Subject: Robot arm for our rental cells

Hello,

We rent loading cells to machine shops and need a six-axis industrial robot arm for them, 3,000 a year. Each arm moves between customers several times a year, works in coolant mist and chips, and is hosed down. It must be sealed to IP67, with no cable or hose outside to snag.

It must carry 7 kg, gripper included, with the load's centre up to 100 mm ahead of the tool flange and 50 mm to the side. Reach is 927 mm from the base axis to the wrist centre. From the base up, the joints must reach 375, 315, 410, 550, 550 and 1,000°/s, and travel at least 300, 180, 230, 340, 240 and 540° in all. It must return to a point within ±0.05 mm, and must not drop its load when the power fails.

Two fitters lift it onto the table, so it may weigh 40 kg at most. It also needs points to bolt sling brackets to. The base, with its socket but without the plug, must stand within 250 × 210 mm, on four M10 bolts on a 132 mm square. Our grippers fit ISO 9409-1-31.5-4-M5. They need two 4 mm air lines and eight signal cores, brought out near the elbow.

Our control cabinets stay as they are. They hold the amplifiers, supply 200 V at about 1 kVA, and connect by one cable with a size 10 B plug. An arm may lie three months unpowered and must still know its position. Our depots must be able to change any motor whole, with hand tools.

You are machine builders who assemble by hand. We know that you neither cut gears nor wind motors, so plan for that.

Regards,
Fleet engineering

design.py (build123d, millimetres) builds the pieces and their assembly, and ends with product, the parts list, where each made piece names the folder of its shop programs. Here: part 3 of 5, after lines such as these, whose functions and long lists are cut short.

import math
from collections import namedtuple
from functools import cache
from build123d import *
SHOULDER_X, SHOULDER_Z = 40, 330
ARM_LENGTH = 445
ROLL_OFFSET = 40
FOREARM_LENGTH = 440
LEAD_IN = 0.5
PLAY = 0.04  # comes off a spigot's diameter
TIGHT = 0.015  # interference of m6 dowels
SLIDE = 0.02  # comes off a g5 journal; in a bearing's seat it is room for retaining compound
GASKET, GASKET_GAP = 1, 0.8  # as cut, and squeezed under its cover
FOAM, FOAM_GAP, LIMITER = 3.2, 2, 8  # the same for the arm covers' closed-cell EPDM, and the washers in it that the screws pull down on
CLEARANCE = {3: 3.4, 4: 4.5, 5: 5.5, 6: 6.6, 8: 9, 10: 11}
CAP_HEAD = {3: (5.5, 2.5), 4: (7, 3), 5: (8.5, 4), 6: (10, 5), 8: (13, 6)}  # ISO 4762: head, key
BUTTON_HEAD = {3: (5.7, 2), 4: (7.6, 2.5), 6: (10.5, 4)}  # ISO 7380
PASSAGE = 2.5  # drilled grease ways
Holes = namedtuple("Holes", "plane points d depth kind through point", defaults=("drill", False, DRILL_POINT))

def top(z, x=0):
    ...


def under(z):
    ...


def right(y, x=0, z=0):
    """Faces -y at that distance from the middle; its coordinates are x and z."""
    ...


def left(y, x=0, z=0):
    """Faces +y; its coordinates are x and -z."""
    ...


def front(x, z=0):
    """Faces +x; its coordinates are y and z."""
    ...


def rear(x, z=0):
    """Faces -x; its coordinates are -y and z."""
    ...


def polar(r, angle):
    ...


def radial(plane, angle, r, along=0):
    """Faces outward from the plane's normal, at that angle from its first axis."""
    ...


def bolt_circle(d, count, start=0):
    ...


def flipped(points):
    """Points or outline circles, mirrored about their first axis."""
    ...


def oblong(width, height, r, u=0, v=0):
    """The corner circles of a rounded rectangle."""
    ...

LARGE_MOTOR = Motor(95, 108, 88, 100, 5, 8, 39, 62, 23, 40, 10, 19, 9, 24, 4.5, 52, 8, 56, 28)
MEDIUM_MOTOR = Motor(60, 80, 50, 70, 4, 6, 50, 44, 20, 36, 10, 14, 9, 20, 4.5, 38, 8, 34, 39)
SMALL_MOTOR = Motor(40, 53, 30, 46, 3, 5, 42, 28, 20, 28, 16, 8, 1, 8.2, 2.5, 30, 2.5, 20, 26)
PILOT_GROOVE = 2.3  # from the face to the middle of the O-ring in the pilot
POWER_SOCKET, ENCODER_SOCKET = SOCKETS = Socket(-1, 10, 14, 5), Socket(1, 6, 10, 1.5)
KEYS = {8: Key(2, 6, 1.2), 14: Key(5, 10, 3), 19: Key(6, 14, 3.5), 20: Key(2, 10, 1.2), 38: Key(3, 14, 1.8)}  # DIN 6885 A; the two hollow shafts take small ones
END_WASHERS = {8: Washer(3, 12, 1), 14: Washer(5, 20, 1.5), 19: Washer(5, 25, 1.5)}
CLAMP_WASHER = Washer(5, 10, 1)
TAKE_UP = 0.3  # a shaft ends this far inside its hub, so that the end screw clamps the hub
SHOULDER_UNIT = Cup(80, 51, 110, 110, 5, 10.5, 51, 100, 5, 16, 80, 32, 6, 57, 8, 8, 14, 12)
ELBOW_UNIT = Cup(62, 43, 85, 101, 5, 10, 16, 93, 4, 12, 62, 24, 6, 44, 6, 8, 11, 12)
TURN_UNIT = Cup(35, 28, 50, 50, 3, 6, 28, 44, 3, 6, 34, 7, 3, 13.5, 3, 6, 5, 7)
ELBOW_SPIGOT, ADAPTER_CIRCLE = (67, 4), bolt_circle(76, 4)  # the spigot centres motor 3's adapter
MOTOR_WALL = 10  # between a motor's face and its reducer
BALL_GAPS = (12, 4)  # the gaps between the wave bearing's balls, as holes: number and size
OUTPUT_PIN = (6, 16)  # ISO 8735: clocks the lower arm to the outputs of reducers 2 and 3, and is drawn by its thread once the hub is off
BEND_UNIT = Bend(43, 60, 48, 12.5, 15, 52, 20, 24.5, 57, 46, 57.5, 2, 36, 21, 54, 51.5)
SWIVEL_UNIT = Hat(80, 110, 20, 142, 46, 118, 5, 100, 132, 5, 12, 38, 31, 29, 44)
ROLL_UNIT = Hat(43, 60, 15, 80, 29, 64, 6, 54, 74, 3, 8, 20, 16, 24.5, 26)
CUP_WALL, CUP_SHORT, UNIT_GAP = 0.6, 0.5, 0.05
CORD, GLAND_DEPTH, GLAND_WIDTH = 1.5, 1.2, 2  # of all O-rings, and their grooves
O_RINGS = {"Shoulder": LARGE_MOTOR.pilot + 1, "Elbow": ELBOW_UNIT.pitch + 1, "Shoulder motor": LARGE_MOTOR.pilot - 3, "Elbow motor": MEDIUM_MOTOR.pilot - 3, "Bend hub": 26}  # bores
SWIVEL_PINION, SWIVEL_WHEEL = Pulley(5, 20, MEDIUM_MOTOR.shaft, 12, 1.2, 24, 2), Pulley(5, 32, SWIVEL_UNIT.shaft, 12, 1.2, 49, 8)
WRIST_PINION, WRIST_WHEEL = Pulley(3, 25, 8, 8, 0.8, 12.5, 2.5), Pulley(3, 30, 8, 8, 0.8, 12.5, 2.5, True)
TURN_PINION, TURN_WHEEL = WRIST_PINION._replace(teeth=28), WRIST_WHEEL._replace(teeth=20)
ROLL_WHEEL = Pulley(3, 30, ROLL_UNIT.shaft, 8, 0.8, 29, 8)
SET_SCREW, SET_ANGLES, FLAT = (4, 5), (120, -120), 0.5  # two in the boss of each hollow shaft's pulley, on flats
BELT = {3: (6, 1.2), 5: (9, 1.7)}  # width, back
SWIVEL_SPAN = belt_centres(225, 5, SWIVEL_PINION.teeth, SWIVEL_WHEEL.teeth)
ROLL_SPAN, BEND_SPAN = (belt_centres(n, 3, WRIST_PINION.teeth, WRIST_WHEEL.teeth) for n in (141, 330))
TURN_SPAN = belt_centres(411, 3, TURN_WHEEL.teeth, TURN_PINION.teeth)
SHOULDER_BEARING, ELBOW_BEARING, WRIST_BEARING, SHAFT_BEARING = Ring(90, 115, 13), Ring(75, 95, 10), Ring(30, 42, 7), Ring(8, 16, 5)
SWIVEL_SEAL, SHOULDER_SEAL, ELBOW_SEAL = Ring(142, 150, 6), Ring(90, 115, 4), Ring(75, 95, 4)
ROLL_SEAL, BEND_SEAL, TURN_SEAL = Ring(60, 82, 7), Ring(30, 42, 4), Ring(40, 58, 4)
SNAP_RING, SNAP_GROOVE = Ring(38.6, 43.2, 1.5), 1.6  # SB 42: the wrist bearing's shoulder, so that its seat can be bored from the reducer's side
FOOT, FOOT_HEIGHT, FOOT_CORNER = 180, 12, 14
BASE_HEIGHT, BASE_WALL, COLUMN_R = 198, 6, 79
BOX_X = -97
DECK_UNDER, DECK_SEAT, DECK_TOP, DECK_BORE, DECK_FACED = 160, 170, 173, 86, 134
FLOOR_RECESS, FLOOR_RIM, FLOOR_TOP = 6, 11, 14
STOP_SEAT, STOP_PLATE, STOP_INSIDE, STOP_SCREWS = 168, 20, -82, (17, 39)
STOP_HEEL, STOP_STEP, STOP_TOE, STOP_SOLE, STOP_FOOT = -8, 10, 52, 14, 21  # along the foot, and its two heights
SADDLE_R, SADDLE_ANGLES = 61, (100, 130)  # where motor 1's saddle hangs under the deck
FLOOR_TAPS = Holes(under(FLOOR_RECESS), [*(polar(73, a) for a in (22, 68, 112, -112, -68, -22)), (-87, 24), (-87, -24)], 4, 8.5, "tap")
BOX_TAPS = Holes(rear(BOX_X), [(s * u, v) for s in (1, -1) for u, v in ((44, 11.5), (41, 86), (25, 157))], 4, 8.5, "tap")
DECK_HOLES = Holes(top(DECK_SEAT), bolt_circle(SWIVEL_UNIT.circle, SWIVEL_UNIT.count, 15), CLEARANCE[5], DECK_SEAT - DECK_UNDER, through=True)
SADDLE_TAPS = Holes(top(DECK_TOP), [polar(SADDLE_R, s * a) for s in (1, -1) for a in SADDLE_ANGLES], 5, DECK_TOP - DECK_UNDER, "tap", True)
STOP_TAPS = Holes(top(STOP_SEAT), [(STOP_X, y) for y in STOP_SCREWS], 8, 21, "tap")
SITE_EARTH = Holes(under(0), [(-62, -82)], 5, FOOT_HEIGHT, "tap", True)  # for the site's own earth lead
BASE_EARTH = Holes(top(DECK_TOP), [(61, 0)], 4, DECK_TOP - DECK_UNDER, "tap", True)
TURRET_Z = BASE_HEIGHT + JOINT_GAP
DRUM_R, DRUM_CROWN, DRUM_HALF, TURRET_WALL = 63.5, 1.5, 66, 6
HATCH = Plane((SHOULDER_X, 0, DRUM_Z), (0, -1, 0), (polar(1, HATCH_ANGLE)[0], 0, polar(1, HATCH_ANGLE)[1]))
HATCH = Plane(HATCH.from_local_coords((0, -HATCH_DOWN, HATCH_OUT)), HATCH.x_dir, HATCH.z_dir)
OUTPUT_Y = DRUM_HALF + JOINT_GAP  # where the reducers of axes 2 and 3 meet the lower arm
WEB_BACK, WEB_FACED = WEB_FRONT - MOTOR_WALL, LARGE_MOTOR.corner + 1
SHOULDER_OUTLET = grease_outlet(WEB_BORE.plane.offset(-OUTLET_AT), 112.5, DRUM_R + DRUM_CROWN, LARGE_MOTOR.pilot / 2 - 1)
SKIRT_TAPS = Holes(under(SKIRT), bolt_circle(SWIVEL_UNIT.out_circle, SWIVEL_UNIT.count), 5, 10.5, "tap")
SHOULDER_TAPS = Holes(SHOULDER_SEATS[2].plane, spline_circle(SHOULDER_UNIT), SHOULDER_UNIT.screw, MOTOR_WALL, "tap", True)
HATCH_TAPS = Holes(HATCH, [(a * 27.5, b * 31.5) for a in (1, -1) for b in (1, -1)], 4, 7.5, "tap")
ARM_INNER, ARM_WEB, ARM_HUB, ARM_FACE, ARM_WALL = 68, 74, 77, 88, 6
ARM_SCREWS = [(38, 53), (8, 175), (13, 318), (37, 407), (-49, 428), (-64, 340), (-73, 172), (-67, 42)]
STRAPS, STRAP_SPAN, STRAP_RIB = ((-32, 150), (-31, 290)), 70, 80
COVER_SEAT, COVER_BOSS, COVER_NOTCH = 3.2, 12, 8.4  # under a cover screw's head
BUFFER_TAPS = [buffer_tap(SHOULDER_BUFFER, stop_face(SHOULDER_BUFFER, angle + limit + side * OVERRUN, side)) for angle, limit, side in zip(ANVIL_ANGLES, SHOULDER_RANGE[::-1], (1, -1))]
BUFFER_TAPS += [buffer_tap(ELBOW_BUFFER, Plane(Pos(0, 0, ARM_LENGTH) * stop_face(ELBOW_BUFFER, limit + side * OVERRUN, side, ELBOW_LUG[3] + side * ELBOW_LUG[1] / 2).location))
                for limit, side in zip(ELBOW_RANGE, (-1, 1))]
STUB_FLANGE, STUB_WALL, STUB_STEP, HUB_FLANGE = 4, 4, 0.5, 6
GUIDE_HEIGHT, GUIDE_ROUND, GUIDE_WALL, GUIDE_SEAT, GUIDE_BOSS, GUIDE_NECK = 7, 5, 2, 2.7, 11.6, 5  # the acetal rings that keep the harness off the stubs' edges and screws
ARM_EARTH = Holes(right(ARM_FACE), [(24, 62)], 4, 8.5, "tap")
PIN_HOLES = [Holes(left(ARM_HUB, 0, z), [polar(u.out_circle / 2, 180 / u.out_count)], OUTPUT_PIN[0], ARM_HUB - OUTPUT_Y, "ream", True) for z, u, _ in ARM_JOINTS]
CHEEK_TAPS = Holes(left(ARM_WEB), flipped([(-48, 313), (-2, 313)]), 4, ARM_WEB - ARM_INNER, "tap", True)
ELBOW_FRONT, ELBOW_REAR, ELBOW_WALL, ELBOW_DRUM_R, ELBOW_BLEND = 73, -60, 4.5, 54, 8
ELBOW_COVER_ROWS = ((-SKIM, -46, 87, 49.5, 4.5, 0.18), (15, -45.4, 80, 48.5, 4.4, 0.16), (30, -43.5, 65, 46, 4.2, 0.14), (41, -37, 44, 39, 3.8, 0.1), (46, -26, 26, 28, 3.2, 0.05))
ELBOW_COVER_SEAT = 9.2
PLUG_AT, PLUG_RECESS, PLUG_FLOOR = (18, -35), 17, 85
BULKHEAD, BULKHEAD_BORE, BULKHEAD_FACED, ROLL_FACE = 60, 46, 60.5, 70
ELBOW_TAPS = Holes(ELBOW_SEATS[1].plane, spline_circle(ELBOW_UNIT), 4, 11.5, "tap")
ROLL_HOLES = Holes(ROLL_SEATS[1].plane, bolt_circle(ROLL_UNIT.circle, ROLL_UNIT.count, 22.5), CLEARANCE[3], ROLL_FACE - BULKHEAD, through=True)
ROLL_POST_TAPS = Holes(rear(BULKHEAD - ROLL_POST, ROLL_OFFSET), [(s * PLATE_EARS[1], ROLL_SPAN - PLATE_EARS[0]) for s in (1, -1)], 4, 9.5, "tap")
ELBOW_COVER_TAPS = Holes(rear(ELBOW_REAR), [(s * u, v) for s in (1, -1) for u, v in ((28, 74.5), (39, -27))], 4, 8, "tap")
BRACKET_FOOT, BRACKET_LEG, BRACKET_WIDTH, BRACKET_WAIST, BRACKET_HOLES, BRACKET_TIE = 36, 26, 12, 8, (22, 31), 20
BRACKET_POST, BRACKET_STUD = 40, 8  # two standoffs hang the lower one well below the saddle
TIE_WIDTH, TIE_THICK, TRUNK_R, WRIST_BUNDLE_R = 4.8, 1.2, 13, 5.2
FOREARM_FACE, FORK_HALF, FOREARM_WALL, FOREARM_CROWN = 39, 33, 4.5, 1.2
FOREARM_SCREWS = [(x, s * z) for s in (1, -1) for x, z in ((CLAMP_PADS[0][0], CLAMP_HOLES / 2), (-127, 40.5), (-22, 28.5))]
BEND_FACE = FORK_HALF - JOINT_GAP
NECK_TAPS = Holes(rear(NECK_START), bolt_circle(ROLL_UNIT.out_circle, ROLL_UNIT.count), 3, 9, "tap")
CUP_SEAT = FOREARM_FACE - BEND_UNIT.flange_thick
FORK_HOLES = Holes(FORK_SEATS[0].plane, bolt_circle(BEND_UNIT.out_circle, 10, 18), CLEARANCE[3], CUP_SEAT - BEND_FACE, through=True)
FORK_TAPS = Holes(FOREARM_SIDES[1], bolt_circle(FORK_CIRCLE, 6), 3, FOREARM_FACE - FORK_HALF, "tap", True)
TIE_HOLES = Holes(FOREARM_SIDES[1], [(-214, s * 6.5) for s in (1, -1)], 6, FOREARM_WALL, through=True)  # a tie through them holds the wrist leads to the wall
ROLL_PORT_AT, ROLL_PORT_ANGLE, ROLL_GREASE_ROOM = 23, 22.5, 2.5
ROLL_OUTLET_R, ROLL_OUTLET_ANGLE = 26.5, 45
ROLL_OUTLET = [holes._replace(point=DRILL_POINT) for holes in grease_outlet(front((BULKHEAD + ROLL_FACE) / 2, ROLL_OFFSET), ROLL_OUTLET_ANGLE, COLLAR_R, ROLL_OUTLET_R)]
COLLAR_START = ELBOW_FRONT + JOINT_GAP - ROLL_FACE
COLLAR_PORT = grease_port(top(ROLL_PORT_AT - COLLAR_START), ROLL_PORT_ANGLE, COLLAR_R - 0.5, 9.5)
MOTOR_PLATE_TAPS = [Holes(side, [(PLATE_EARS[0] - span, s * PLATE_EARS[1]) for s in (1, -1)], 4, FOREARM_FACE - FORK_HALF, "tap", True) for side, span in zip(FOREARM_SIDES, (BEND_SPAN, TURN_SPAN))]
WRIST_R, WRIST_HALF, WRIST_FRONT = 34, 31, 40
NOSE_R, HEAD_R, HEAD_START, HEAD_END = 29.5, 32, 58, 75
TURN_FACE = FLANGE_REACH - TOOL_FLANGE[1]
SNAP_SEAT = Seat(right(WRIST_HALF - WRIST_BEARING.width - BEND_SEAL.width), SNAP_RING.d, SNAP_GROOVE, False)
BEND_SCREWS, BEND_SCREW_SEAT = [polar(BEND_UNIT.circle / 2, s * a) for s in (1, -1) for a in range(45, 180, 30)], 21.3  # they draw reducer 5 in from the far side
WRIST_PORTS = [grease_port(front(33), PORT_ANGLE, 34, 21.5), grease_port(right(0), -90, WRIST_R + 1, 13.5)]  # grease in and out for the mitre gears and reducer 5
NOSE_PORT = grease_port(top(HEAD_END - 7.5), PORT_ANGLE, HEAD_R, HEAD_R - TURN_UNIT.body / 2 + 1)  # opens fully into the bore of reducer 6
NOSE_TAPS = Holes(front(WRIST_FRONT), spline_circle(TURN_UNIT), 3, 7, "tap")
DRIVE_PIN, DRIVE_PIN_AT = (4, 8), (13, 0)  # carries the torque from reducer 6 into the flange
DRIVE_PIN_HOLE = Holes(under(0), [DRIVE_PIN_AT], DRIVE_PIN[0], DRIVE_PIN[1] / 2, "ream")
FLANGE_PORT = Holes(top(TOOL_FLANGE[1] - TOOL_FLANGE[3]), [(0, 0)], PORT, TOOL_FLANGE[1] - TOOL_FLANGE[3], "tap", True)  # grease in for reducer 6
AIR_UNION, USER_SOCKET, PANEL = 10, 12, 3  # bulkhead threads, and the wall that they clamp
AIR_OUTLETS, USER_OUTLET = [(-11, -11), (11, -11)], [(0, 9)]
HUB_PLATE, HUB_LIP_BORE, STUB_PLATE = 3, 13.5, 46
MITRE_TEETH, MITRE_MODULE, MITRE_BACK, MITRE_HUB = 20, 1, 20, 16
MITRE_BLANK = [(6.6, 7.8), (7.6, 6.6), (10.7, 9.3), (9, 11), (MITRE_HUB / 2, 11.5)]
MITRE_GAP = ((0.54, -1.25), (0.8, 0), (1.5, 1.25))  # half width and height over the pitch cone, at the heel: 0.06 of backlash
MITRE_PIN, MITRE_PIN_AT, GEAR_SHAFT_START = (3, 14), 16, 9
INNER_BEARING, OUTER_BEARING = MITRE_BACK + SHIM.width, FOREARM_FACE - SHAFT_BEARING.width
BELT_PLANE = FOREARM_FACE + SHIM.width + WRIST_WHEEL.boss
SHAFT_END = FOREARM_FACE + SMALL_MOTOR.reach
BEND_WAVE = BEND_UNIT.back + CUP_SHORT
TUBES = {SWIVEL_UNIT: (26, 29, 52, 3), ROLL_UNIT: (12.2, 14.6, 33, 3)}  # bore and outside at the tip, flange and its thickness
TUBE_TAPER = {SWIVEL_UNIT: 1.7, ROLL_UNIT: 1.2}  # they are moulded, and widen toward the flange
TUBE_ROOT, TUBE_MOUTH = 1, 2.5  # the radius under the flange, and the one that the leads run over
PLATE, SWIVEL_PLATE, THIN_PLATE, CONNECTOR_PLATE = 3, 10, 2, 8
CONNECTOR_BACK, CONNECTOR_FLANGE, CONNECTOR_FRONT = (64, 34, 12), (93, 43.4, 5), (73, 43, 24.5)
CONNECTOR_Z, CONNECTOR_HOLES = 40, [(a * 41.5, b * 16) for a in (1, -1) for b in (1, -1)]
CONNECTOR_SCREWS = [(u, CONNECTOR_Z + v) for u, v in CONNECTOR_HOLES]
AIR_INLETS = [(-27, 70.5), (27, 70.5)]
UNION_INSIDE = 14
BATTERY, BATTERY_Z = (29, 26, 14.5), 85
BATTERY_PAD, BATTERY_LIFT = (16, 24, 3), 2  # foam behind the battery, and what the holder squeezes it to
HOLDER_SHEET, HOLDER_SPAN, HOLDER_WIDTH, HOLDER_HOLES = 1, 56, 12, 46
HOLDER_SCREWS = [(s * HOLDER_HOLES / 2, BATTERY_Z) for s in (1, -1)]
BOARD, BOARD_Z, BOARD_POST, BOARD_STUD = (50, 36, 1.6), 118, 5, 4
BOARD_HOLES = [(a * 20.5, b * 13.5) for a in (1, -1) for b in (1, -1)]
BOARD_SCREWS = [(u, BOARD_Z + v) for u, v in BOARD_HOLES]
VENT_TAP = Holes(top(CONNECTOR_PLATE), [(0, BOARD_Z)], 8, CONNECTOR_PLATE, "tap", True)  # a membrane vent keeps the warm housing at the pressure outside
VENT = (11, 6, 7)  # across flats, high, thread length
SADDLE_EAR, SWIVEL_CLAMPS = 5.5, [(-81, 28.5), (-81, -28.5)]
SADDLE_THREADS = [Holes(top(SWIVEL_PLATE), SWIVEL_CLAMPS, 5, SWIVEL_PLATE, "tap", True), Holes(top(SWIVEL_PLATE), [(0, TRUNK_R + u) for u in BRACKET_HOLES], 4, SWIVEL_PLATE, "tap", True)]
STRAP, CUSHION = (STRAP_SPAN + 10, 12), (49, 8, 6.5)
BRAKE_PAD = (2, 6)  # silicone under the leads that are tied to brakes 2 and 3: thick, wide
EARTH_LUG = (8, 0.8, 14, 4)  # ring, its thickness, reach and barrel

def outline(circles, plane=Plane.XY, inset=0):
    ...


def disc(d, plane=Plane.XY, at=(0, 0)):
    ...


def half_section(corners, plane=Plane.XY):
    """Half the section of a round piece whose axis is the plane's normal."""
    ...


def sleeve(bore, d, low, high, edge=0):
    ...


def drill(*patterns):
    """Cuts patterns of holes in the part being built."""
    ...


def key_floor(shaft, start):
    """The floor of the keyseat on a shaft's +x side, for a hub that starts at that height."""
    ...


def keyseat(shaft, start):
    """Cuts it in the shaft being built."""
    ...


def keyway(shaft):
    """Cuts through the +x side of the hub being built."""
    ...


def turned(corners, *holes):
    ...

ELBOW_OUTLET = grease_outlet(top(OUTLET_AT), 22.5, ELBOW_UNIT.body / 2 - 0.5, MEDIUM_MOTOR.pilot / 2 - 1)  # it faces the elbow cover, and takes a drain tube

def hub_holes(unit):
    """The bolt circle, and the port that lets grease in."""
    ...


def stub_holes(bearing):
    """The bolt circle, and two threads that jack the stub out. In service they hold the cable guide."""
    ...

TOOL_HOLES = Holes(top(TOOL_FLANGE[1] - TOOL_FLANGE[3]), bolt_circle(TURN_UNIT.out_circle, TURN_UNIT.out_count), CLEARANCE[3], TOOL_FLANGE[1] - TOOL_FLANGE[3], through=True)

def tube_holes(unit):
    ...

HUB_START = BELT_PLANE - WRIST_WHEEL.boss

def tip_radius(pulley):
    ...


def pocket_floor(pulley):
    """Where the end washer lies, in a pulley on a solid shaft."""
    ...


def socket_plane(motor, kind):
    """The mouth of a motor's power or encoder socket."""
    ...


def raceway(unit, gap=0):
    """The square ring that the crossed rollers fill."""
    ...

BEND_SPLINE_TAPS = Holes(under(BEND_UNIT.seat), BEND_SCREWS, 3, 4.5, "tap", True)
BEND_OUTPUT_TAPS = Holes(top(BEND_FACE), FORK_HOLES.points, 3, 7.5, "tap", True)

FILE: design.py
def make_bend_spline():
    unit = BEND_UNIT
    teeth, race, body = unit.pitch / 2 - 0.1, unit.race / 2 + UNIT_GAP, (unit.body - PLAY) / 2
    with BuildPart() as spline:
        revolve(half_section([(teeth, unit.back), (unit.spigot / 2, unit.back), (unit.spigot / 2, unit.seat), (body, unit.seat, 0.3), (body, unit.race_end),
                              (race, unit.race_end), (race, unit.race_start - 0.3), (teeth, unit.race_start - 0.3)]), Axis.Z)
        revolve(half_section(raceway(unit)), Axis.Z, mode=Mode.SUBTRACT)
        drill(BEND_SPLINE_TAPS)
    return spline.part


def make_bend_output_ring():
    unit = BEND_UNIT
    race, output, step = (unit.race - PLAY) / 2, (unit.output - PLAY) / 2, unit.race_end + 0.5
    with BuildPart() as ring:
        revolve(half_section([(unit.sleeve / 2, unit.race_start), (race, unit.race_start), (race, step), (output, step), (output, BEND_FACE, 0.3), (unit.sleeve / 2, BEND_FACE, 0.3)]), Axis.Z)
        revolve(half_section(raceway(unit, UNIT_GAP)), Axis.Z, mode=Mode.SUBTRACT)
        drill(BEND_OUTPUT_TAPS)
    return ring.part


def make_bend_flexspline():
    """The cup, on a flange whose sleeve centres it in the cheek and in the output ring. An O-ring in its face seals against the hub."""
    unit = BEND_UNIT
    r, pilot, tip = unit.pitch / 2 - 0.2, (unit.sleeve - SLIDE) / 2, BEND_FACE - 3
    ring, floor = O_RINGS["Bend hub"] / 2, FOREARM_FACE - GLAND_DEPTH
    gland = [(ring + GLAND_WIDTH, FOREARM_FACE), (ring + GLAND_WIDTH, floor), (ring, floor), (ring, FOREARM_FACE)]
    return turned([(unit.bore / 2, unit.floor), (r - CUP_WALL, unit.floor), (r - CUP_WALL, BEND_WAVE), (r, BEND_WAVE), (r, CUP_SEAT), (pilot - 1, CUP_SEAT), (pilot - 1, tip), (pilot, tip, 0.3),
                   (pilot, CUP_SEAT), (unit.flange / 2, CUP_SEAT), (unit.flange / 2, FOREARM_FACE), *gland, (unit.bore / 2, FOREARM_FACE)],
                  Holes(top(FOREARM_FACE), FORK_HOLES.points, CLEARANCE[3], unit.flange_thick, through=True))


def cam_radius(unit):
    return unit.pitch / 2 - 0.2 - CUP_WALL - UNIT_GAP


def make_wave_generator(unit, shaft, start, low, high, *holes):
    """Its keyed hub starts at start, and its cam lies between low and high."""
    r, hub, cam = shaft / 2, 0.78 * shaft, cam_radius(unit)
    with BuildPart() as wave:
        revolve(half_section([(r, start), *[(hub, start), (hub, low)] * (start < low), (cam, low), (cam, high, 1), (r, high)]), Axis.Z)
        keyway(shaft)
        if holes:
            drill(*holes)
    return wave.part


def make_motor_wave_generator(motor, unit):
    low, (count, d) = MOTOR_WALL + CUP_SHORT, BALL_GAPS
    gaps = Holes(under(low), bolt_circle(2 * (cam_radius(unit) - d), count), d, unit.wave, through=True)
    return make_wave_generator(unit, motor.shaft, motor.shoulder, low, low + unit.wave, gaps)


def tooth_gap(share):
    """A tooth gap's section, square to the pitch cone, at that share of the way from apex to heel."""
    heel = MITRE_TEETH * MITRE_MODULE / 2 * share
    flanks = [[(s * w * share, h * share) for w, h in MITRE_GAP] for s in (1, -1)]
    with BuildSketch() as sketch:
        with BuildLine():
            for flank in flanks:
                ThreePointArc(*flank)
            for k in (0, 2):
                Line(flanks[0][k], flanks[1][k])
        make_face()
    return Plane((heel, 0, heel), (0, -1, 0), (1, 0, 1)) * sketch.face()


def make_mitre_gear():
    """One of a ground spiral pair. Its teeth are drawn straight"""
    r = SHAFT_BEARING.bore / 2
    with BuildPart() as gear:
        revolve(half_section([(r, MITRE_BLANK[0][1]), *MITRE_BLANK, (MITRE_HUB / 2, MITRE_BACK, 0.3), (r, MITRE_BACK)]), Axis.Z)
        gap = loft([tooth_gap(0.6), tooth_gap(1.05)], mode=Mode.PRIVATE)
        with PolarLocations(0, MITRE_TEETH):
            add(gap, mode=Mode.SUBTRACT)
        drill(Holes(front(MITRE_HUB / 2, MITRE_PIN_AT), [(0, 0)], MITRE_PIN[0], MITRE_HUB, through=True))
    return gear.part


def hat_spline_taps(unit):
    return [Holes(under(0), bolt_circle(unit.circle, unit.count, 180 / unit.count), unit.screw, 2.5 * unit.screw, "tap")]


SWIVEL_PORTS = Holes(top(SWIVEL_UNIT.length + SWIVEL_UNIT.pilot_height), [polar(33, 150), polar(48, 200)], 6, 11.5, "tap", True)  # grease in and out, under the turret's cover


def hat_output_taps(unit):
    return [Holes(top(unit.length + unit.pilot_height), bolt_circle(unit.tube_circle, 2), 3, 6, "tap"), *[SWIVEL_PORTS] * (unit == SWIVEL_UNIT)]


def make_hat_spline(unit):
    """Circular spline and inner race of a hollow unit. Its fixed face is z = 0."""
    shaft, teeth, body, high = unit.shaft / 2 + UNIT_GAP, unit.pitch / 2 + 0.5, (unit.body - PLAY) / 2, unit.length * 0.85 - ROLL_GREASE_ROOM * (unit == ROLL_UNIT)
    with BuildPart() as spline:
        revolve(half_section([(shaft, 0), (body, 0, LEAD_IN), (body, high), (teeth, high), (teeth, 6), (shaft, 6)]), Axis.Z)
        revolve(half_section(raceway(unit)), Axis.Z, mode=Mode.SUBTRACT)
        drill(*hat_spline_taps(unit))
        if unit == ROLL_UNIT:
            angle, level = ROLL_OUTLET_ANGLE + 90, 7.5
            drill(Holes(under(0), flipped([polar(ROLL_OUTLET_R, angle)]), PASSAGE, level + 1.5))
            drill(Holes(radial(top(level), angle, ROLL_OUTLET_R), [(0, 0)], PASSAGE - 0.1, ROLL_OUTLET_R - teeth + 1, through=True))
    return spline.part


def make_hat_flexspline(unit):
    """Flexible hat, outer race and output flange."""
    r, race, roof, end = unit.pitch / 2 - 0.2, unit.body / 2 + UNIT_GAP, unit.length * 0.85 + 0.5, unit.length + unit.pilot_height
    tube, pilot = (TUBES[unit][1] + TUBE_TAPER[unit]) / 2 + UNIT_GAP, (unit.pilot - PLAY) / 2
    with BuildPart() as hat:
        revolve(half_section([(tube, roof), (r - CUP_WALL, roof), (r - CUP_WALL, 7), (r, 7), (r, roof), (race, roof), (race, unit.neck), (unit.flange / 2, unit.neck, LEAD_IN),
                              (unit.flange / 2, unit.length), (pilot, unit.length), (pilot, end, LEAD_IN), (tube, end, TUBE_ROOT)]), Axis.Z)
        revolve(half_section(raceway(unit, UNIT_GAP)), Axis.Z, mode=Mode.SUBTRACT)
        drill(Holes(under(unit.neck), bolt_circle(unit.out_circle, unit.count), CLEARANCE[unit.screw], unit.length - unit.neck, through=True), *hat_output_taps(unit))
        if unit == ROLL_UNIT:
            drill(Holes(radial(top(ROLL_PORT_AT), ROLL_PORT_ANGLE, unit.flange / 2), [(0, 0)], PASSAGE, (unit.flange - unit.body) / 2 + 1, through=True))
    return hat.part


def make_hollow_wave_generator(unit, wheel):
    r, cam, end = (unit.shaft - SLIDE) / 2, cam_radius(unit), unit.length * 0.85
    with BuildPart() as wave:
        revolve(half_section([(unit.bore / 2, -unit.tail), (r, -unit.tail, LEAD_IN), (r, 6.3), (cam, 6.3), (cam, unit.neck), (r, unit.neck), (r, end), (unit.bore / 2, end)]), Axis.Z)
        keyseat(unit.shaft, 2 - unit.tail)
        for angle in SET_ANGLES:
            extrude(radial(top(wheel.width + wheel.boss / 2 - unit.tail), angle, unit.shaft / 2 - FLAT) * Face.make_rect(wheel.boss - 2, unit.shaft), 1, mode=Mode.SUBTRACT)
    return wave.part


def make_belt(wheel, pinion, span):
    """Its back only, without the teeth that lie in the pulleys' grooves"""
    width, back = BELT[wheel.pitch]
    circles = [(0, 0, tip_radius(wheel)), (-span, 0, tip_radius(pinion))]
    with BuildPart() as belt:
        with BuildSketch(top((wheel.width - width) / 2)):
            add(outline(circles, inset=-back))
            add(outline(circles), mode=Mode.SUBTRACT)
        extrude(amount=width)
    return belt.part


def make_bearing_ring(size, outer):
    """The row of balls is a ridge of the outer ring"""
    section, w = (size.d - size.bore) / 2, size.width
    r, ball = size.bore / 2 + section * 0.325 + UNIT_GAP * outer, section / 10
    track = [(r, 0), (r, w / 2 - 2 * ball), (r - ball, w / 2), (r, w / 2 + 2 * ball), (r, w)]
    if outer:
        return turned([(size.d / 2, 0, 0.2), (size.d / 2, w, 0.2), *reversed(track)])
    return turned([*track, (size.bore / 2, w, 0.2), (size.bore / 2, 0, 0.2)])


def make_lip_seal(size):
    r, outside, w = size.bore / 2, size.d / 2, size.width
    t = 0.3 * min(outside - r, 4)
    return turned([(r + 0.8 * t, 0), (outside, 0), (outside, w, t / 4), (outside - t, w), (outside - t, t), (r + 1.5 * t, t), (r + t, w - 1), (r, w - 1), (r, w - 2)])


def make_o_ring(name):
    with BuildPart() as ring:
        Torus((O_RINGS[name] + CORD) / 2, CORD / 2)
    return ring.part


def make_snap_ring():
    with BuildPart() as ring:
        with BuildSketch():
            Circle(SNAP_RING.d / 2)
            Circle(SNAP_RING.bore / 2, mode=Mode.SUBTRACT)
            Rectangle(SNAP_RING.d, 6, align=(Align.MIN, Align.CENTER), mode=Mode.SUBTRACT)
        extrude(amount=-SNAP_RING.width)
    return ring.part


def hexagon(across, plane):
    with BuildSketch() as sketch:
        RegularPolygon(across / 2, 6, major_radius=False)
    return plane * sketch.face()


def make_cap_screw(d, length):
    head, key = CAP_HEAD[d]
    with BuildPart() as screw:
        revolve(half_section([(0, -length), (d / 2, -length), (d / 2, 0), (head / 2, 0), (head / 2, d, d / 10), (0, d)]), Axis.Z)
        extrude(hexagon(key, top(d)), -0.55 * d, mode=Mode.SUBTRACT)
    return screw.part


def make_button_screw(d, length):
    head, key = BUTTON_HEAD[d]
    with BuildPart() as screw:
        revolve(half_section([(0, -length), (d / 2, -length), (d / 2, 0), (head / 2, 0), (head / 2, 0.1 * d), (0.36 * head, 0.4 * d), (0.42 * d, 0.55 * d), (0, 0.55 * d)]), Axis.Z)
        extrude(hexagon(key, top(0.55 * d)), -d / 3, mode=Mode.SUBTRACT)
    return screw.part


def make_set_screw(d, length):
    with BuildPart() as screw:
        extrude(disc(d), -length)
        extrude(hexagon(d / 2, Plane.XY), -d / 2, mode=Mode.SUBTRACT)
    return screw.part


def make_standoff(d, length, stud):
    with BuildPart() as post:
        extrude(hexagon(d + 3 - (d == 3) / 2, Plane.XY), length)
        extrude(disc(d), -stud)
        extrude(disc(d, top(length)), -min(length - 1, 2 * d), mode=Mode.SUBTRACT)
    return post.part


def make_buffer(buffer):
    return turned([(0, -buffer.stud_length), (buffer.stud / 2, -buffer.stud_length), (buffer.stud / 2, 0), (buffer.d / 2, 0), (buffer.d / 2, buffer.height, 1), (0, buffer.height)])


def make_ring(size):
    return turned(sleeve(size.bore, size.d, 0, size.width))


def make_tie(circles):
    """Drawn tight round the circles, without its head"""
    with BuildPart() as tie:
        with BuildSketch():
            add(outline(circles, inset=-TIE_THICK))
            add(outline(circles), mode=Mode.SUBTRACT)
        extrude(amount=TIE_WIDTH / 2, both=True)
    return tie.part


def make_bracket_tie(r):
    return make_tie([(0, 0, r), *((r + THIN_PLATE - 0.1, s * (BRACKET_WAIST / 2 - 0.05), 0.12) for s in (-1, 1))])


def make_wall_tie():
    return make_tie([(0, 0, WRIST_BUNDLE_R), *((WRIST_BUNDLE_R + TIE_HOLES.depth - 0.5, s * (WRIST_BUNDLE_R - 0.4), 0.5) for s in (-1, 1))])


def make_brake_pad(motor):
    return turned(sleeve(motor.brake_d - 0.2 - PLAY, motor.brake_d + 2 * BRAKE_PAD[0], -BRAKE_PAD[1] / 2, BRAKE_PAD[1] / 2))


def make_brake_tie(motor):
    """It bridges the lead that lies beside the thick one."""
    leads = [(*on_brake(motor, lead), d / 2 + 0.1) for lead, (d, _) in reversed(TRUNK.items())]
    return make_tie([(0, 0, motor.brake_d / 2 + BRAKE_PAD[0]), leads[0], *leads[2:]])


def make_dowel(d, length, *holes):
    return turned(sleeve(0, d + TIGHT, 0, length, 0.4), *holes)


def make_washer(washer):
    return turned(sleeve(washer.screw + 0.3, washer.d, 0, washer.thick))


def make_bulkhead_fitting(d, passage):
    """An air union or a signal socket; its collar bears on z = 0."""
    with BuildPart() as fitting:
        extrude(hexagon(d + 3, Plane.XY), 3)
        extrude(disc(d, top(-UNION_INSIDE)), UNION_INSIDE + 9)
        extrude(disc(passage, top(9)), -7 if passage > 4 else -9 - UNION_INSIDE, mode=Mode.SUBTRACT)
    return fitting.part


def make_vent():
    """Its membrane lies under the cap"""
    across, high, length = VENT
    with BuildPart() as vent:
        extrude(hexagon(across, Plane.XY), high)
        extrude(disc(VENT_TAP.d), -length)
        extrude(disc(VENT_TAP.d / 2, top(-length)), length + high / 2, mode=Mode.SUBTRACT)
    return vent.part


def make_panel_nut(d):
    with BuildPart() as nut:
        extrude(hexagon(d + 3, Plane.XY), 3)
        Hole(d / 2)
    return nut.part


def connector_flange():
    with BuildSketch() as flange:
        RectangleRounded(*CONNECTOR_FLANGE[:2], 3)
        with Locations(*CONNECTOR_HOLES):
            Circle(CLEARANCE[4] / 2, mode=Mode.SUBTRACT)
    return flange.face()


def make_main_connector():
    """Without its locking lever"""
    shell, mouth = oblong(*CONNECTOR_FRONT[:2], 4), CONNECTOR_FLANGE[2] + CONNECTOR_FRONT[2]
    with BuildPart() as connector:
        extrude(connector_flange(), CONNECTOR_FLANGE[2])
        extrude(outline(oblong(*CONNECTOR_BACK[:2], 2)), -CONNECTOR_BACK[2])
        extrude(outline(shell), mouth)
        extrude(outline(shell, top(mouth), 3), -14, mode=Mode.SUBTRACT)
    return connector.part


def make_connector_seal():
    with BuildPart() as seal:
        extrude(connector_flange(), GASKET / 2, both=True)
        extrude(outline(oblong(*CONNECTOR_BACK[:2], 2)), GASKET, both=True, mode=Mode.SUBTRACT)
    return seal.part


def make_sealing_washer(d):
    return turned(sleeve(d, d + 3, -GASKET / 2, GASKET / 2))


def make_earth_lug():
    d, thick, reach, barrel = EARTH_LUG
    with BuildPart() as lug:
        extrude(outline([(0, 0, d / 2), (reach - barrel, 0, barrel / 2)]), thick)
        extrude(disc(barrel, front(reach, barrel / 2 + 0.2)), -reach / 2)
        Hole(CLEARANCE[4] / 2)
    return lug.part


def make_battery():
    with BuildPart() as pack:
        with BuildSketch(right(0, 0, BATTERY[2] / 2)):
            RectangleRounded(BATTERY[0], BATTERY[2], 6)
        extrude(amount=BATTERY[1] / 2, both=True)
    return pack.part


def make_battery_pad():
    with BuildPart() as pad:
        Box(*BATTERY_PAD, align=(Align.CENTER, Align.CENTER, Align.MIN))
    return pad.part


def make_cable_cushion():
    with BuildPart() as cushion:
        Box(*CUSHION, align=(Align.CENTER, Align.CENTER, Align.MAX))
    return cushion.part


# ---- Where each copy sits, what carries it, and the order of assembly

TURRET = Pos(0, 0, TURRET_Z)
SHOULDER = Pos(SHOULDER_X, 0, SHOULDER_Z)
ELBOW = SHOULDER * Pos(0, 0, ARM_LENGTH)
WRIST = ELBOW * Pos(FOREARM_LENGTH, 0, ROLL_OFFSET)
FLOOR = Pos(0, 0, 0)
OVER = Rot(180, 0, 0)
UP, DOWN, AHEAD, BEHIND, LEFT, RIGHT = (0, 0, 1), (0, 0, -1), (1, 0, 0), (-1, 0, 0), (0, 1, 0), (0, -1, 0)

places, bodies, joins, sealed, plugs, motors, belts = {}, {"base": []}, [], [], {}, {}, {}


def up(z):
    return Pos(0, 0, z)


def way(place, sign=1):
    return tuple(round(sign * c, 6) for c in place.z_axis.direction)


def fit(piece, body, place):
    """Enters one copy, and gives its name."""
    places.setdefault(piece, []).append(place)
    name = f"{piece}-{len(places[piece])}"
    bodies.setdefault(body, []).append(name)
    return name


def put(names, side=None, travel=60):
    step = {"put": [names] if isinstance(names, str) else list(names)}
    return step | {"from": side, "travel": travel} if side else step


def bench(name, steps, side=None, travel=60, path=None):
    """Built aside, then brought in as one."""
    return [{"group": name, "steps": steps}, put("@" + name, side, travel) | ({"path": path} if path else {})]


def screws(d, length, body, place, points, travel=60, kind="Screw"):
    """Their heads bear on z = 0 of the place."""
    return put([fit(f"{kind} M{d}x{length}", body, place * Pos(*p)) for p in points], way(place), travel)


def pressed(piece, body, place, into):
    # The three large outer rings are a light press in N7. Lip seals are sold oversize, and plugs latch
    joins.append([name := fit(piece, body, place), into, "press"])
    return name


def bonded(piece, body, place, to):
    """A slide fit, filled with retaining compound."""
    joins.append([name := fit(piece, body, place), to, "glue"])
    return name


def plugged(piece, body, place, patterns, host, sunk=0):
    """Plugs that close threaded holes, with thread sealant."""
    steps = []
    for holes in patterns:
        at = place * holes.plane.location * up(-sunk)
        steps.append(put([fit(piece, body, at * Pos(*p)) for p in holes.points], way(at), 25))
        sealed.extend((name, host) for name in steps[-1]["put"])
    return steps


def tied(piece, body, place, to):
    joins.append([name := fit(piece, body, place), to, "tie"])
    return {"put": [name], "in_place": "tied"}


def key_in(shaft, body, place, start, end=1):
    """A key, brought in over the shaft's end."""
    key, at = KEYS[shaft], place * key_floor(shaft, start).location
    return put(fit(f"Key {key.size}x{key.length}", body, at)) | {"path": [way(at, key.sunk + 0.2), way(place, 45 * end)]}


def end_screw(shaft, body, place):
    washer = END_WASHERS[shaft]
    length, kind = (12, "Screw") if washer.screw == 5 else (6, "Button screw")
    return [put(fit(f"End washer {washer.d}", body, place), way(place)), screws(washer.screw, length, body, place * up(washer.thick), [(0, 0)], kind=kind)]


def servo(axis, size, motor, body, place):
    """A whole motor, as aligned and tested, with its two plugs and its key."""
    unit = [fit(f"{size} motor stator", body, place), fit(f"{size} brake", body, place), fit(f"{size} motor rotor", f"{axis} rotor", place), fit(f"{size} encoder", body, place)]
    motors[axis] = unit[::2]
    plugs[axis] = [place * socket_plane(motor, kind).location for kind in SOCKETS]
    return [put(unit),
            put([pressed(piece, body, at, unit[0]) for piece, at in zip(("Power plug", "Encoder plug"), plugs[axis])], way(plugs[axis][0])),
            key_in(motor.shaft, f"{axis} rotor", place, motor.shoulder)]


def sealed_servo(axis, size, motor, body, place):
    """Its pilot closes a grease room."""
    return [*servo(axis, size, motor, body, place), put(fit(f"{axis.title()} motor O ring", body, place * up(PILOT_GROOVE)), way(place))]


def motor_screws(motor, length, body, place):
    return screws(motor.screw, length, body, place * up(-motor.ear) * OVER, bolt_circle(motor.circle, 4, 45), 110)


def pulley_on(piece, pulley, body, place):
    """The end screw clamps it on its key."""
    return [put(fit(piece, body, place), way(place)), *end_screw(pulley.bore, body, place * up(pocket_floor(pulley)))]


def belt_drive(axis, body, wheel_place, pinion, span):
    """The motor on its slotted plate, with its pulley. It lies on the -x side of the driven pulley's place."""
    size, motor, length, kind = ("Medium", MEDIUM_MOTOR, 12, "Swivel") if pinion == SWIVEL_PINION else ("Small", SMALL_MOTOR, 8, "Wrist")
    pulley, teeth = "Turn motor pulley" if pinion == TURN_PINION else f"{kind} motor pulley", motor.shoulder + pinion.boss
    plate = wheel_place * Pos(-span, 0, -teeth)
    place = plate * Rot(0, 0, {"swivel": -90, "turn": 0}.get(axis, 180))  # its sockets face the way that the leads come from
    steps = [*servo(axis, size, motor, body, place), put(fit(f"{kind} motor plate", body, plate), way(place)), motor_screws(motor, length, body, place),
             *pulley_on(pulley, pinion, f"{axis} rotor", place * up(teeth))]
    belts[axis] = (steps[-3]["put"][0], fit(f"{axis.title()} belt", body, wheel_place))
    return steps


def reducer(axis, place, spline_body, output_body, output="flexspline"):
    name = axis.title()
    return [fit(f"{name} circular spline", spline_body, place), fit(f"{name} crossed rollers", spline_body, place), fit(f"{name} {output}", output_body, place)]


def hollow_drive(axis, unit, wheel, place, fixed, moving):
    """A hollow reducer with its guide tube and input pulley."""
    name, mouth, shaft = axis.title(), place * up(unit.length + unit.pilot_height), f"{axis} input"
    seats = [place * radial(top(wheel.width + wheel.boss / 2 - unit.tail), a, unit.shaft / 2 - FLAT + SET_SCREW[1]).location for a in SET_ANGLES]
    return [put([*reducer(axis, place, fixed, moving), fit(f"{name} wave generator", shaft, place)]),
            put(fit(f"{name} guide tube", moving, mouth), way(place), 100), screws(3, 8, moving, mouth * up(TUBES[unit][3]), tube_holes(unit).points),
            key_in(unit.shaft, shaft, place, 2 - unit.tail, -1), put(fit(f"{name} input pulley", shaft, place * up(wheel.width - unit.tail) * OVER), way(place, -1)),
            *(screws(*SET_SCREW, shaft, at, [(0, 0)], 80, "Set screw") for at in seats)]


def cup_drive(axis, motor, unit, place, face, housing):
    """The wave generator on the motor's shaft, and the reducer over it."""
    name, rotor = axis.title(), f"{axis} rotor"
    return [put(fit(f"{name} wave generator", rotor, place), LEFT, 90), *end_screw(motor.shaft, rotor, place * up(MOTOR_WALL + CUP_SHORT + unit.wave)),
            *bench(f"{axis} reducer", [put(reducer(axis, face, housing, "lower arm")), put(fit(f"{name} O ring", housing, face * up(GLAND_DEPTH / 2 - unit.length)), RIGHT)], LEFT, 90)]


def drive_seal(name, body, mouth, housing):
    """Keeps the wet from a reducer and its screws; its lip runs on the plated output."""
    return put(pressed(f"{name} drive seal", body, mouth * OVER, housing), way(mouth))


def support(name, place, size, seal, body, housing, other_body):
    """Bearing and lip seal in the bore whose mouth is the place. The stub is a greased slide fit in the inner ring: it strains nothing, and comes out again."""
    at = place * up(-seal.width - size.width)
    return [put([pressed(f"{name} bearing outer ring", body, at, housing), fit(f"{name} bearing inner ring", other_body, at)], way(place)),
            put(pressed(f"{name} seal", body, place * OVER, housing), way(place))]


def arm_pivot(name, centre, unit, size, pin):
    """Dowel, hub and stub enter the lower arm from its two sides, and leave the same way."""
    bolts, jacks = stub_holes(size)
    hub, stub = centre * left(ARM_HUB).location, centre * right(ARM_HUB).location
    return [put(pressed("Output pin", "lower arm", hub * Pos(*pin.points[0], -OUTPUT_PIN[1] - 0.5), "Lower arm-1"), LEFT),
            put(fit(f"{name} hub", "lower arm", hub), LEFT), screws(unit.out_screw, 25, "lower arm", hub * up(HUB_FLANGE), hub_holes(unit)[0].points),
            *plugged("Grease plug", "lower arm", hub, hub_holes(unit)[1:], f"{name} hub-1"),
            put(fit(f"{name} stub", "lower arm", stub), RIGHT), screws(4, 12, "lower arm", stub * up(STUB_FLANGE), bolts.points),
            put(fit(f"{name} cable guide", "lower arm", stub * up(STUB_FLANGE)), RIGHT), screws(4, 6, "lower arm", stub * up(STUB_FLANGE + GUIDE_SEAT), jacks.points, kind="Button screw")]

def bearing_pack(piece, housing_body, body, place):
    """A wrist shaft's two bearings, with the shaft seal between them, slid into their housing from its inner end."""
    housing, inward = fit(piece, housing_body, place), way(place, -1)
    inner, outer = ([bonded("Shaft bearing outer ring", housing_body, place * up(z), housing), fit("Shaft bearing inner ring", body, place * up(z))] for z in (INNER_BEARING, OUTER_BEARING))
    holder = bonded("Seal sleeve", housing_body, place, housing)
    seal = pressed("Shaft seal", housing_body, place * up(OUTER_BEARING - 2) * OVER, holder)
    return [put(housing), put(outer, inward), *bench(f"{body} seal", [put(holder), put(seal, way(place))], inward), put(fit("Gear spacer", body, place), inward), put(inner, inward)]


def shaft_in(body, place, steps):
    """The shaft goes through its bearings between two shims. The inner one is picked to set a mitre gear's mesh."""
    return [*bench(f"{body} spindle", [*steps, put(fit("Shim", body, place * up(MITRE_BACK)), way(place))], way(place, -1)),
            put(fit("Shim", body, place * up(FOREARM_FACE)), way(place)), key_in(SHAFT_BEARING.bore, body, place, HUB_START)]


def gear_on_shaft(body, place):
    shaft, pin = fit("Gear shaft", body, place), place * front(-MITRE_PIN[1] / 2, MITRE_PIN_AT).location
    return [put(shaft), put(bonded("Mitre gear", body, place, shaft), way(place, -1)), put(pressed("Gear pin", body, pin, shaft), way(pin))]


def cover_on(piece, seal, body, face, points, seat=COVER_SEAT, length=10, kind="Cover screw", turned_over=False):
    """Gasket, cover and screws; washers in a foam gasket."""
    thickness, gap = (FOAM, FOAM_GAP) if seal == "Arm gasket" else (GASKET, GASKET_GAP)
    sheet = face * up(gap / 2) * (OVER if turned_over else FLOOR) * up(-thickness / 2)
    washers = [put([fit("Gasket washer", body, face * Pos(*p)) for p in points], way(face))] if thickness == FOAM else []
    return [put(fit(seal, body, sheet), way(face)), *washers, put(fit(piece, body, face * up(gap)), way(face)), screws(4, length, body, face * up(gap + seat), points, kind=kind)]


def bulkhead(piece, body, outside, points, wall=PANEL):
    """Sealing washer and fitting from outside, nut from inside."""
    layers = ((f"{piece} washer", up(GASKET_GAP / 2), 1), (piece, up(GASKET_GAP), 1), (f"{piece} nut", up(-wall) * OVER, -1))
    return [put([fit(name, body, outside * Pos(*p) * layer * Rot(0, 0, 30)) for p in points], way(outside, side)) for name, layer, side in layers]


def earth_point(body, place, travel=60):
    """A ring lug under a screw of its own, on a face left bare."""
    return [put(fit("Earth lug", body, place), way(place), travel), screws(4, 8, body, place * up(EARTH_LUG[1]), [(0, 0)], travel)]


# Blackened screws are of class 12.9, stainless ones A4-80. Clamped faces without a pin (friction 0.15) hold over 1.5 times their axis's peak torque, with these preloads:
# 3.8 kN for M3 in steel, 2.2 kN for M3 in aluminium or of stainless, 5 kN for M4, 8 kN for M5, 15 kN for M6 and 27 kN for M8.

# Axis 1. Its belt is hung on the hollow pulley first, and the motor's pulley rises into the loop.
swivel_unit, saddle = up(DECK_SEAT), up(DECK_UNDER - 2 * SWIVEL_PLATE)
base_bracket = saddle * Plane((0, TRUNK_R, -BRACKET_POST), LEFT, DOWN).location
order = [put(fit("Base", "base", FLOOR)), put(pressed("Swivel seal", "base", up(BASE_HEIGHT) * OVER, "Base-1"), UP),
         put(fit("Swivel stop", "base", front(STOP_INSIDE - STOP_PLATE, STOP_SEAT).location), UP), screws(8, 40, "base", up(STOP_SEAT + STOP_FOOT), STOP_TAPS.points, kind="Stop screw"),
         screws(5, 10, "base", up(FOOT_HEIGHT), flipped(SITE_EARTH.points), kind="Earth screw"),
         *earth_point("base", under(DECK_UNDER).location * Pos(*BASE_EARTH.points[0]) * Rot(0, 0, -90), 200)]
shoulder_motor, shoulder_unit = SHOULDER * left(WEB_BACK).location, SHOULDER * left(OUTPUT_Y).location
order += bench("turret", [
    put(fit("Turret", "turret", TURRET)), *plugged("Port plug", "turret", TURRET, SHOULDER_OUTLET[1:], "Turret-1", 1),
    *bench("shoulder motor", sealed_servo("shoulder", "Large", LARGE_MOTOR, "turret", shoulder_motor), RIGHT, 120), motor_screws(LARGE_MOTOR, 16, "turret", shoulder_motor),
    *support("Shoulder", SHOULDER * right(DRUM_HALF).location, SHOULDER_BEARING, SHOULDER_SEAL, "turret", "Turret-1", "lower arm"),
    *bench("swivel reducer", [*hollow_drive("swivel", SWIVEL_UNIT, SWIVEL_WHEEL, swivel_unit, "base", "turret"), *plugged("Grease plug", "turret", swivel_unit, [SWIVEL_PORTS], "Swivel flexspline-1")], DOWN),
    screws(5, 35, "turret", swivel_unit * up(SWIVEL_UNIT.neck) * OVER, SKIRT_TAPS.points, 100)], UP, 100)
swivel_motor = belt_drive("swivel", "base", swivel_unit * up(-SWIVEL_UNIT.tail), SWIVEL_PINION, SWIVEL_SPAN)
swivel_clamp = saddle * up(-SWIVEL_PLATE) * OVER
order += [screws(5, 20, "base", up(DECK_UNDER) * OVER, DECK_HOLES.points, 200),
          put([fit("Saddle block", "base", saddle * up(SWIVEL_PLATE) * Rot(0, 0, a)) for a in (0, -sum(SADDLE_ANGLES))], DOWN, 200),
          put(fit("Swivel saddle", "base", saddle)) | {"path": [(0, 0, -30), (10, 0, 0), (0, 0, -160)]},
          screws(5, 30, "base", saddle * OVER, SADDLE_TAPS.points, 200), put(belts["swivel"][1]) | {"path": [(0, 0, -12), (0, 0, -160)]},
          *bench("swivel motor", swivel_motor, path=[(0, 0, -55), (12, 0, 0), (0, 0, -140)]),
          put([fit("Clamp washer", "base", swivel_clamp * Pos(*p)) for p in SWIVEL_CLAMPS]) | {"path": [(0, 0, -60), (-60, 0, 0)]},
          screws(5, 20, "base", swivel_clamp * up(CLAMP_WASHER.thick), SWIVEL_CLAMPS) | {"path": [(0, 0, -60), (-60, 0, 0)]},
          put([fit("Standoff M4", "base", saddle * Pos(*p) * OVER) for p in SADDLE_THREADS[1].points], DOWN, 200),
          put(fit("Harness bracket", "base", base_bracket), DOWN, 160), screws(4, 8, "base", base_bracket * up(THIN_PLATE), [(u, 0) for u in BRACKET_HOLES], 160)]

# Axis 2
order += [*cup_drive("shoulder", LARGE_MOTOR, SHOULDER_UNIT, shoulder_motor, shoulder_unit, "turret"),
          screws(5, 50, "turret", shoulder_unit * up(-SHOULDER_UNIT.ring), SHOULDER_TAPS.points, 80), drive_seal("Shoulder", "turret", SHOULDER * left(DRUM_HALF).location, "Turret-1")]
buffers = [(piece, SHOULDER * taps.plane.location) for piece, taps in zip(["Shoulder buffer"] * 2 + ["Elbow buffer"] * 2, BUFFER_TAPS)]
order += bench("lower arm", [put(fit("Lower arm", "lower arm", SHOULDER)), *(put(fit(piece, "lower arm", at), way(at)) for piece, at in buffers),
                             *plugged("Set screw M4x4", "lower arm", SHOULDER, [CHEEK_TAPS], "Lower arm-1")], UP, 160)
order += arm_pivot("Shoulder", SHOULDER, SHOULDER_UNIT, SHOULDER_BEARING, PIN_HOLES[0])

# Axes 5 and 6
bend_side, turn_side, nose = WRIST * left(0).location, WRIST * right(0).location, WRIST * front(0).location
turn_gear = nose * Rot(0, 0, 180 / MITRE_TEETH)
wrist_steps = bench("wrist", [
    put(fit("Wrist housing", "wrist", WRIST)), *plugged("Port plug", "wrist", WRIST, WRIST_PORTS, "Wrist housing-1", 2.5),
    put(fit("Wrist snap ring", "wrist", WRIST * SNAP_SEAT.plane.location), RIGHT),
    *support("Wrist", turn_side * up(WRIST_HALF), WRIST_BEARING, BEND_SEAL, "wrist", "Wrist housing-1", "forearm"),
    put(reducer("bend", bend_side, "wrist", "forearm", "output ring"), LEFT), screws(3, 40, "wrist", turn_side * up(BEND_SCREW_SEAT), BEND_SCREWS, kind="Wrist screw"),
    drive_seal("Bend", "wrist", bend_side * up(WRIST_HALF), "Wrist housing-1")], AHEAD, 90)
joins.append(["Wrist snap ring-1", "Wrist housing-1", "snap"])
wrist_steps += bench("bend input", [
    *bearing_pack("Bend hub", "forearm", "bend input", bend_side),
    *bench("bend cup", [put(fit("Bend flexspline", "forearm", bend_side)), put(fit("Bend hub O ring", "forearm", bend_side * up(FOREARM_FACE - GLAND_DEPTH / 2)), LEFT)], RIGHT),
    *shaft_in("bend input", bend_side, [put(fit("Bend shaft", "bend input", bend_side)), key_in(SHAFT_BEARING.bore, "bend input", bend_side, BEND_WAVE + TAKE_UP),
                                        put(fit("Bend wave generator", "bend input", bend_side), RIGHT), *end_screw(SHAFT_BEARING.bore, "bend input", bend_side * up(BEND_WAVE) * OVER)]),
    *pulley_on("Wrist input pulley", WRIST_WHEEL, "bend input", bend_side * up(BELT_PLANE))], LEFT)
wrist_steps += [screws(3, 16, "forearm", bend_side * up(FOREARM_FACE + HUB_PLATE), FORK_HOLES.points)]
wrist_steps += bench("cross shaft", [
    *bearing_pack("Wrist stub", "forearm", "cross shaft", turn_side), *shaft_in("cross shaft", turn_side, gear_on_shaft("cross shaft", turn_side)),
    *pulley_on("Turn input pulley", TURN_WHEEL, "cross shaft", turn_side * up(BELT_PLANE))], RIGHT)
wrist_steps += [screws(3, 8, "forearm", turn_side * up(FOREARM_FACE + HUB_PLATE), FORK_TAPS.points)]
wrist_steps += bench("nose", [
    *bearing_pack("Wrist nose", "wrist", "turn input", nose), *shaft_in("turn input", turn_gear, gear_on_shaft("turn input", turn_gear)),
    put(fit("Turn wave generator", "turn input", turn_gear), AHEAD), *end_screw(SHAFT_BEARING.bore, "turn input", nose * up(SHAFT_END + TAKE_UP)),
    put(reducer("turn", nose * up(TURN_FACE), "wrist", "flange"), AHEAD), *plugged("Port plug", "wrist", nose, [NOSE_PORT], "Wrist nose-1", 1)], AHEAD)
wrist_steps += [screws(3, 30, "wrist", nose * up(TURN_FACE - TURN_UNIT.ring), NOSE_TAPS.points),
                put(pressed("Flange seal", "wrist", nose * up(HEAD_END) * OVER, "Wrist nose-1"), AHEAD),
                *bench("flange", [put(fit("Tool flange", "flange", nose * up(TURN_FACE))), *plugged("Port plug", "flange", nose * up(TURN_FACE), [FLANGE_PORT], "Tool flange-1"),
                                  put(pressed("Drive pin", "flange", nose * Pos(*DRIVE_PIN_AT, TURN_FACE - DRIVE_PIN_HOLE.depth), "Tool flange-1"), BEHIND)], AHEAD),
                screws(3, 8, "flange", nose * up(TURN_FACE + TOOL_HOLES.depth), TOOL_HOLES.points, kind="Wrist screw")]
for axis, side, pinion, span, taps in zip(("bend", "turn"), (bend_side, turn_side), (WRIST_PINION, TURN_PINION), (BEND_SPAN, TURN_SPAN), MOTOR_PLATE_TAPS):
    wrist_steps += bench(f"{axis} motor", belt_drive(axis, "forearm", side * up(BELT_PLANE), pinion, span), way(side), 110)
    # The slack belt is hooked behind the input pulley's flange, then slid onto the open end of the motor's pulley.
    wrist_steps += [{"put": [belts[axis][1]], "in_place": "wound"}, screws(4, 8, "forearm", side * up(FOREARM_FACE + PLATE), taps.points)]

# Axes 3 and 4. Belt 4 goes on before its motor, as belt 1 does.
roll_unit = ELBOW * Plane((ROLL_FACE, 0, ROLL_OFFSET), DOWN, AHEAD).location
collar, elbow_unit = roll_unit * up(COLLAR_START), ELBOW * left(OUTPUT_Y).location
elbow_motor = elbow_unit * up(-ELBOW_UNIT.length - MOTOR_WALL) * Rot(0, 0, 180)
elbow_bracket = ELBOW * Plane((ELBOW_REAR - THIN_PLATE, WRIST_BUNDLE_R, ROLL_OFFSET), LEFT, AHEAD).location
forearm_steps = [put(fit("Forearm", "forearm", WRIST)), *wrist_steps, put(fit("Roll collar", "forearm", collar), BEHIND),
                 *bench("roll reducer", hollow_drive("roll", ROLL_UNIT, ROLL_WHEEL, roll_unit, "elbow", "forearm"), BEHIND),
                 screws(3, 25, "forearm", roll_unit * up(ROLL_UNIT.neck) * OVER, NECK_TAPS.points, 80), put(pressed("Roll seal", "forearm", collar, "Roll collar-1"), BEHIND),
                 *plugged("Port plug", "forearm", collar, [COLLAR_PORT], "Roll collar-1", 1)]
roll_motor = belt_drive("roll", "elbow", roll_unit * up(-ROLL_UNIT.tail), WRIST_PINION, ROLL_SPAN)
order += bench("upper arm", [
    put(fit("Elbow housing", "elbow", ELBOW)), *plugged("Port plug", "elbow", ELBOW, ROLL_OUTLET[1:], "Elbow housing-1"),
    *support("Elbow", ELBOW * right(DRUM_HALF).location, ELBOW_BEARING, ELBOW_SEAL, "elbow", "Elbow housing-1", "lower arm"),
    put(fit("Test port plug", "elbow", ELBOW * Pos(*PLUG_AT, PLUG_FLOOR)), UP),
    *bench("forearm", forearm_steps, AHEAD),
    screws(3, 16, "elbow", ELBOW * rear(BULKHEAD, ROLL_OFFSET).location, ROLL_HOLES.points, 160), put(belts["roll"][1], BEHIND, 130),
    *bench("roll motor", roll_motor, path=[(-12, 0, 0), (0, 0, -59), (-130, 0, 0)]),
    screws(4, 10, "elbow", ELBOW * ROLL_POST_TAPS.plane.location * up(PLATE), ROLL_POST_TAPS.points, 130),
    *bench("elbow drive", [*sealed_servo("elbow", "Medium", MEDIUM_MOTOR, "elbow", elbow_motor), put(fit("Elbow adapter", "elbow", elbow_motor), LEFT), motor_screws(MEDIUM_MOTOR, 12, "elbow", elbow_motor),
                           *plugged("Port plug", "elbow", elbow_motor, ELBOW_OUTLET[1:], "Elbow adapter-1", 1),
                           *cup_drive("elbow", MEDIUM_MOTOR, ELBOW_UNIT, elbow_motor, elbow_unit, "elbow"), screws(4, 20, "elbow", elbow_motor * OVER, ADAPTER_CIRCLE, 120)], LEFT, 170),
    screws(4, 16, "elbow", elbow_unit * up(-ELBOW_UNIT.ring), ELBOW_TAPS.points), drive_seal("Elbow", "elbow", ELBOW * left(DRUM_HALF).location, "Elbow housing-1"),
    put(fit("Harness bracket", "elbow", elbow_bracket), BEHIND), screws(4, 8, "elbow", elbow_bracket * OVER, [(u, 0) for u in BRACKET_HOLES])], UP, 140)
order += arm_pivot("Elbow", ELBOW, ELBOW_UNIT, ELBOW_BEARING, PIN_HOLES[1])

# The harness is held on both sides of axes 1 to 4; then the covers go on.
BRAKE_TIE, WALL_TIE = 53, (TIE_HOLES.points[0][0], WRIST_BUNDLE_R + FOREARM_WALL - FOREARM_FACE)
COUPLER_X, COUPLER_Y, COUPLER_Z = -44, -32, {("bend", 0): 29, ("bend", 1): 38, ("turn", 0): 47, ("turn", 1): 56}
order += [tied("Trunk tie", "base", base_bracket * Pos(-TRUNK_R, 0, BRACKET_TIE), "Harness bracket-1"),
          tied("Roll tie", "elbow", elbow_bracket * Pos(-WRIST_BUNDLE_R, 0, BRACKET_TIE), "Harness bracket-2"),
          tied("Forearm tie", "forearm", WRIST * Plane((*WALL_TIE, 0), RIGHT, AHEAD).location, "Forearm-1"),
          put([fit(("Power coupler", "Encoder coupler")[kind], "elbow", ELBOW * Pos(0, COUPLER_Y) * rear(COUPLER_X, z).location) for (_, kind), z in COUPLER_Z.items()], BEHIND)]
for name, body, at, brake in (("Shoulder", "turret", SHOULDER * left(-BRAKE_TIE).location, "Large brake-1"), ("Elbow", "elbow", ELBOW * right(BRAKE_TIE).location, "Medium brake-2")):
    order += [put(pressed(f"{name} tie pad", body, at, brake), RIGHT), tied(f"{name} tie", body, at, f"{name} tie pad-1")]
order += earth_point("lower arm", SHOULDER * ARM_EARTH.plane.location * Pos(*ARM_EARTH.points[0]) * Rot(0, 0, -90))
for k, point in enumerate(STRAPS):
    at = SHOULDER * right(ARM_FACE, *point).location
    joins.append([fit("Cable cushion", "lower arm", at), fit("Cable strap", "lower arm", at), "glue"])
    order += [*bench(f"strap {k + 1}", [put(joins[-1][1]), put(joins[-1][0], LEFT)], RIGHT), screws(4, 8, "lower arm", at * up(THIN_PLATE), bolt_circle(STRAP_SPAN, 2))]
order += cover_on("Right arm cover", "Arm gasket", "lower arm", SHOULDER * right(ARM_FACE).location, ARM_SCREWS, length=12)
order += cover_on("Left arm cover", "Arm gasket", "lower arm", SHOULDER * left(ARM_FACE).location, flipped(ARM_SCREWS), length=12, turned_over=True)
for side in (turn_side, bend_side):
    order += cover_on("Forearm cover", "Forearm gasket", "forearm", side * up(FOREARM_FACE), FOREARM_SCREWS)
order += cover_on("Turret cover", "Turret gasket", "turret", TURRET * HATCH.location, HATCH_TAPS.points)

user_panel = ELBOW * rear(ELBOW_REAR - GASKET_GAP - ELBOW_COVER_ROWS[-1][0]).location
seal_step, lid_step, screw_step = cover_on("Elbow cover", "Elbow gasket", "elbow", ELBOW * rear(ELBOW_REAR).location, ELBOW_COVER_TAPS.points, ELBOW_COVER_SEAT, 16)
order += [seal_step, *bench("elbow cover", [put(lid_step["put"]), *bulkhead("Air union", "elbow", user_panel, AIR_OUTLETS), *bulkhead("User socket", "elbow", user_panel, USER_OUTLET)], BEHIND), screw_step]

panel = rear(BOX_X - GASKET_GAP - CONNECTOR_PLATE).location
panel_back = front(BOX_X - GASKET_GAP).location
board_place = panel_back * Pos(0, BOARD_Z, BOARD_POST)
seal_step, lid_step, screw_step = cover_on("Connector plate", "Connector gasket", "base", rear(BOX_X).location, BOX_TAPS.points, CONNECTOR_PLATE, 16)
order += [seal_step, *bench("connector plate", [
    put(lid_step["put"]), *bulkhead("Air union", "base", panel, AIR_INLETS, CONNECTOR_PLATE), *plugged("Vent", "base", panel * up(-CONNECTOR_PLATE), [VENT_TAP], "Connector plate-1"),
    put(fit("Connector seal", "base", panel * Pos(0, CONNECTOR_Z, GASKET_GAP / 2)), BEHIND),
    put(fit("Main connector", "base", panel * Pos(0, CONNECTOR_Z, GASKET_GAP)), BEHIND), screws(4, 10, "base", panel * up(GASKET_GAP + CONNECTOR_FLANGE[2]), CONNECTOR_SCREWS, kind="Cover screw"),
    *(put(fit(piece, "base", panel_back * Pos(0, BATTERY_Z, z)), AHEAD) for piece, z in (("Battery pad", 0), ("Battery", BATTERY_LIFT), ("Battery holder", 0))),
    screws(3, 5, "base", panel_back * up(HOLDER_SHEET), HOLDER_SCREWS),
    put([fit("Standoff M3", "base", panel_back * Pos(*p)) for p in BOARD_SCREWS], AHEAD), put(fit("Battery board", "base", board_place), AHEAD),
    screws(3, 5, "base", board_place * up(BOARD[2]), BOARD_HOLES)], BEHIND), screw_step]
joins.append(["Battery pad-1", "Connector plate-1", "glue"])
order += cover_on("Floor plate", "Floor gasket", "base", under(FLOOR_RECESS).location, FLOOR_TAPS.points, THIN_PLATE, kind="Button screw")

# Bolted metal faces and threaded plugs that part the inside from the outside, or grease from a dry room
sealed += [(f"{piece}-1", f"{casting}-1") for casting, pieces in {
    "Turret": ("Swivel flexspline", "Shoulder circular spline"),
    "Lower arm": ("Shoulder flexspline", "Elbow flexspline", "Shoulder stub", "Elbow stub"),
    "Elbow housing": ("Elbow circular spline", "Roll circular spline", "Test port plug"),
    "Forearm": ("Roll collar", "Bend output ring", "Bend flexspline", "Wrist stub"),
    "Wrist housing": ("Bend circular spline", "Wrist nose"),
    "Tool flange": ("Turn flexspline",)}.items() for piece in pieces]
joins += [[*pair, "glue"] for pair in sealed]  # liquid gasket, which seals but carries no load; every screw also takes thread locker
